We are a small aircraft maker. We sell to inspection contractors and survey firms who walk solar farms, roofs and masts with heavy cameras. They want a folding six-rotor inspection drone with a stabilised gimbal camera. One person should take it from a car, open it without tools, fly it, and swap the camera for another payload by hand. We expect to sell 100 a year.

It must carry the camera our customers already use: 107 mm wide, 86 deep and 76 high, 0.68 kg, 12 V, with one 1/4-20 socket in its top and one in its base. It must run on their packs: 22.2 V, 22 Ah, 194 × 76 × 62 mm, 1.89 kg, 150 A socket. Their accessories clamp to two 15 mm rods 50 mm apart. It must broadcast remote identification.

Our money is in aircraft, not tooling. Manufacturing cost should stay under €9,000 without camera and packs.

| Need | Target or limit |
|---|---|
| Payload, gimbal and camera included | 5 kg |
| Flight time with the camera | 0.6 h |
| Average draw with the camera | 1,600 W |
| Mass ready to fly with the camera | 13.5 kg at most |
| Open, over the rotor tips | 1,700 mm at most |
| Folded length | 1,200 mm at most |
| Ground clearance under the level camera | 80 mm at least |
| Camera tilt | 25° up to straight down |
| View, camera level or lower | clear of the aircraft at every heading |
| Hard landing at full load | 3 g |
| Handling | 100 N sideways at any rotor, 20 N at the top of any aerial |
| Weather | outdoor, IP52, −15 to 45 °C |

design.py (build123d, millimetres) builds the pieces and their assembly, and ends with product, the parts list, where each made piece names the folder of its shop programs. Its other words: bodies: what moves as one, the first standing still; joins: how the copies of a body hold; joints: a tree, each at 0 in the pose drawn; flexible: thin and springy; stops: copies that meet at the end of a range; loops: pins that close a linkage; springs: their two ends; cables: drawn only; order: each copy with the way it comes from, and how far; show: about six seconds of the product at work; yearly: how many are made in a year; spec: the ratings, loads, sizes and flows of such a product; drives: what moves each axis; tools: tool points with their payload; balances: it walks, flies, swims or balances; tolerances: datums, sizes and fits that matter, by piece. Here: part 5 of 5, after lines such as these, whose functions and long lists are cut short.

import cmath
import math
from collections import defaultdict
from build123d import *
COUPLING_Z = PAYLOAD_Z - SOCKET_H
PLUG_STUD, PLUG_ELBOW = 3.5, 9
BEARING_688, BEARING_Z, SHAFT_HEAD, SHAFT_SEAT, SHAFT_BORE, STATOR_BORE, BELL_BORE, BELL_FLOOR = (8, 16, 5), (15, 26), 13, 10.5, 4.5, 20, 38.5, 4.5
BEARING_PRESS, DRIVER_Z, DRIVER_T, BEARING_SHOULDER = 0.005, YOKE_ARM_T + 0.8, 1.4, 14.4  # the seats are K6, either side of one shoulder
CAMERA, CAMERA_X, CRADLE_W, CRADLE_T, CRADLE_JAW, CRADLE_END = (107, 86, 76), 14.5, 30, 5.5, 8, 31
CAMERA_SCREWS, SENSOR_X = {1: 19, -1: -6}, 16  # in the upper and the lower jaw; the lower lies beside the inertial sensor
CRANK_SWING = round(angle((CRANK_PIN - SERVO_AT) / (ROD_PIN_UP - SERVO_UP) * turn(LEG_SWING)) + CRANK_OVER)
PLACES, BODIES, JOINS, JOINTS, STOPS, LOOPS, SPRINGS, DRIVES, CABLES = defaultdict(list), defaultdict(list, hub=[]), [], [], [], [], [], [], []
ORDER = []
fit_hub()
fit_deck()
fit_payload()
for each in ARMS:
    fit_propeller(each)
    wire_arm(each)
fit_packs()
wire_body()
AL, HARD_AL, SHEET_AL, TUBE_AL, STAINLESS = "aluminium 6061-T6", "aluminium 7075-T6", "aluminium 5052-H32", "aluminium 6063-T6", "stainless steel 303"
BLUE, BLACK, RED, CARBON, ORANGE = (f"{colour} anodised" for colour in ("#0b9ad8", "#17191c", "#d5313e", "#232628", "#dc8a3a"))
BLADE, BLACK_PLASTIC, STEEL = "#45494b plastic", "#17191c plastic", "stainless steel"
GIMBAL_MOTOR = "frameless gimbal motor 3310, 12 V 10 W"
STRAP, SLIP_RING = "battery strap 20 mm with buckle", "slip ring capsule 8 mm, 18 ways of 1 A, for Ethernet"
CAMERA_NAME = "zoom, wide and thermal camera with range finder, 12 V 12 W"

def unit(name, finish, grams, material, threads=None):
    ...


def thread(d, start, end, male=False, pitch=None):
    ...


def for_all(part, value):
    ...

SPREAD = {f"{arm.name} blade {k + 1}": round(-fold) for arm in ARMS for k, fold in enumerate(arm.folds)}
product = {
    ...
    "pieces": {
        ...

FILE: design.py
        "Payload contacts": unit("sprung contact block, 12 ways of 3 A each", BLACK_PLASTIC, 9, "PBT-GF30"),
        "Gimbal controller": unit("gimbal controller 12 V 1 W with contact pads", "green plastic", 9, "FR4"),
        "Gimbal plug": unit("circular socket M5 with straight plug, four ways", BLACK, 3, AL, [thread(5, (0, 0, 0), (0, 0, -PLUG_STUD), True, 0.5)]),
        "Angled gimbal plug": unit("circular socket M5 with angled plug, four ways, for Ethernet", BLACK, 3.5, AL, [thread(5, (0, 0, 0), (0, 0, -PLUG_STUD), True, 0.5)]),
        "Gimbal motor stator": unit(GIMBAL_MOTOR, "copper", 36, "copper"),
        "Gimbal motor magnets": unit(GIMBAL_MOTOR, STEEL, 21, "mild steel S235"),
        "Encoder magnet": unit("encoder ring magnet 12 x 8 x 2", STEEL, 0.9, "mild steel S235"),
        "Encoder and driver board": unit("magnetic encoder 14 bit with motor driver, 12 V 2 A", "green plastic", 1.5, "FR4"),
        "Slip ring": unit(SLIP_RING, BLACK_PLASTIC, 2, "PBT-GF30"),
        "Slip ring rotor": unit(SLIP_RING, BLACK_PLASTIC, 1, "PBT-GF30"),
        "Inertial sensor": unit("gimbal inertial sensor 5 V", BLACK_PLASTIC, 8, "PC"),
        "Camera": unit(CAMERA_NAME, BLACK, 495, AL, [thread(6.35, (x - CAMERA_X, 0, s * CAMERA[2] / 2), (x - CAMERA_X, 0, s * (CAMERA[2] / 2 - 10)), False, 1.27) for s, x in CAMERA_SCREWS.items()]),
        "Camera heat sink": unit(CAMERA_NAME, ORANGE, 120, AL),
        "Zoom lens": unit(CAMERA_NAME, "#2c2a4e plastic", 7, "glass"),
        "Wide lens": unit(CAMERA_NAME, "#16323f plastic", 2, "glass"),
        "Thermal lens ring": unit(CAMERA_NAME, ORANGE, 10, AL),
        "Thermal window": unit(CAMERA_NAME, "#8fb0bd plastic", 45, "glass"),
        "Range finder window": unit(CAMERA_NAME, "#10304e plastic", 1, "glass"),
    },
    "bodies": dict(BODIES),
    "joins": JOINS,
    "joints": JOINTS,
    "stops": STOPS,
    "loops": LOOPS,
    "springs": SPRINGS,
    "drives": DRIVES,
    "tools": [{"on": "Coupling socket-1", "at": [0, 0, COUPLING_Z], "payload_kg": 5}],  # gimbal and camera count toward it
    "balances": True,
    "tolerances": {"Drive carrier": {"features": [{"at": [0, (BEARING_PRESS - BEARING_688[1]) / 2, z + BEARING_688[2] / 2], "size": "JS6", "ra": 0.8} for z in BEARING_Z]},  # K6 on the bearings' size
                   "together": [["Hub top plate", "Hub bottom plate"]]},  # the fold pins' holes are reamed through the pair
    # Rails:
    #   22.2 V, 105 A in loaded hover and 240 A at full throttle, from two packs in parallel: an 8 AWG pair and 120 A from each to the power board,
    #   a 14 AWG pair and 38 A to each speed controller, three phases of 55 A to each motor, and through a 15 A fuse a 16 AWG pair to the regulator board.
    #   That board has six converters of 5 A, the first two behind a 2 A fuse and the others behind one of 10 A:
    #   5 V: autopilot, remote identification and, up the mast's loom, the satellite receiver.
    #   12 V: the radio alone.
    #   12 V: the camera, through the coupling, and behind a resettable fuse a pair to each light board.
    #   12 V: the gimbal's controller and three drivers, through three ways of the coupling.
    #   7.4 V, twice: the three leg servos of each side, 1.5 A each at stall.
    # The autopilot's loom brings six throttle pulses and two leg pulses to the regulator board. The second leg pulse is reversed, for the three servos that face the other way.
    # Three servos share a pulse, so each one's end points are programmed on its own leg, just short of the knee's stop and the crank's.
    # A six-core lead takes servo supply, leg pulse, light supply and throttle to each arm's plug.
    # The camera's Ethernet passes the slip ring, the angled plug and the payload port, and has its own lead to the radio; the gimbal's serial link passes the coupling.
    # Each gimbal motor has its encoder and driver in its carrier; their bus passes the slip ring and the hollow shafts to the camera and the inertial sensor.
    # The emergency stop is on the ground station, and cuts all throttles over the radio.
    # The autopilot limits the throttle to the motors' peak torque. It turns back with 20% of the charge left, and lands where it is with 9% left.
    "cables": CABLES,
    "order": ORDER,
    "show": [{"move": SPREAD, "seconds": 1},
             {"move": for_all("rotor", 720), "seconds": 1, "steady": True},
             {"move": {**for_all("rotor", 1800), **for_all("crank", CRANK_SWING)}, "seconds": 1.2, "steady": True},
             {"move": {**for_all("rotor", 2880), "gimbal pan": 70, "gimbal tilt": 80}, "seconds": 1.2, "steady": True},
             {"move": {**for_all("rotor", 3960), "gimbal pan": -50, "gimbal tilt": 30, "gimbal roll": 25}, "seconds": 1.2, "steady": True},
             {"move": {**for_all("rotor", 5040), **for_all("crank", 0), "gimbal pan": 0, "gimbal tilt": 0, "gimbal roll": 0}, "seconds": 1.2, "steady": True}],
    "spec": {"grams": 11190, "volts": 22.2, "watts": 1600, "run_hours": 0.6, "ip": 52, "celsius": [-15, 45], "use": "outdoor"},
}
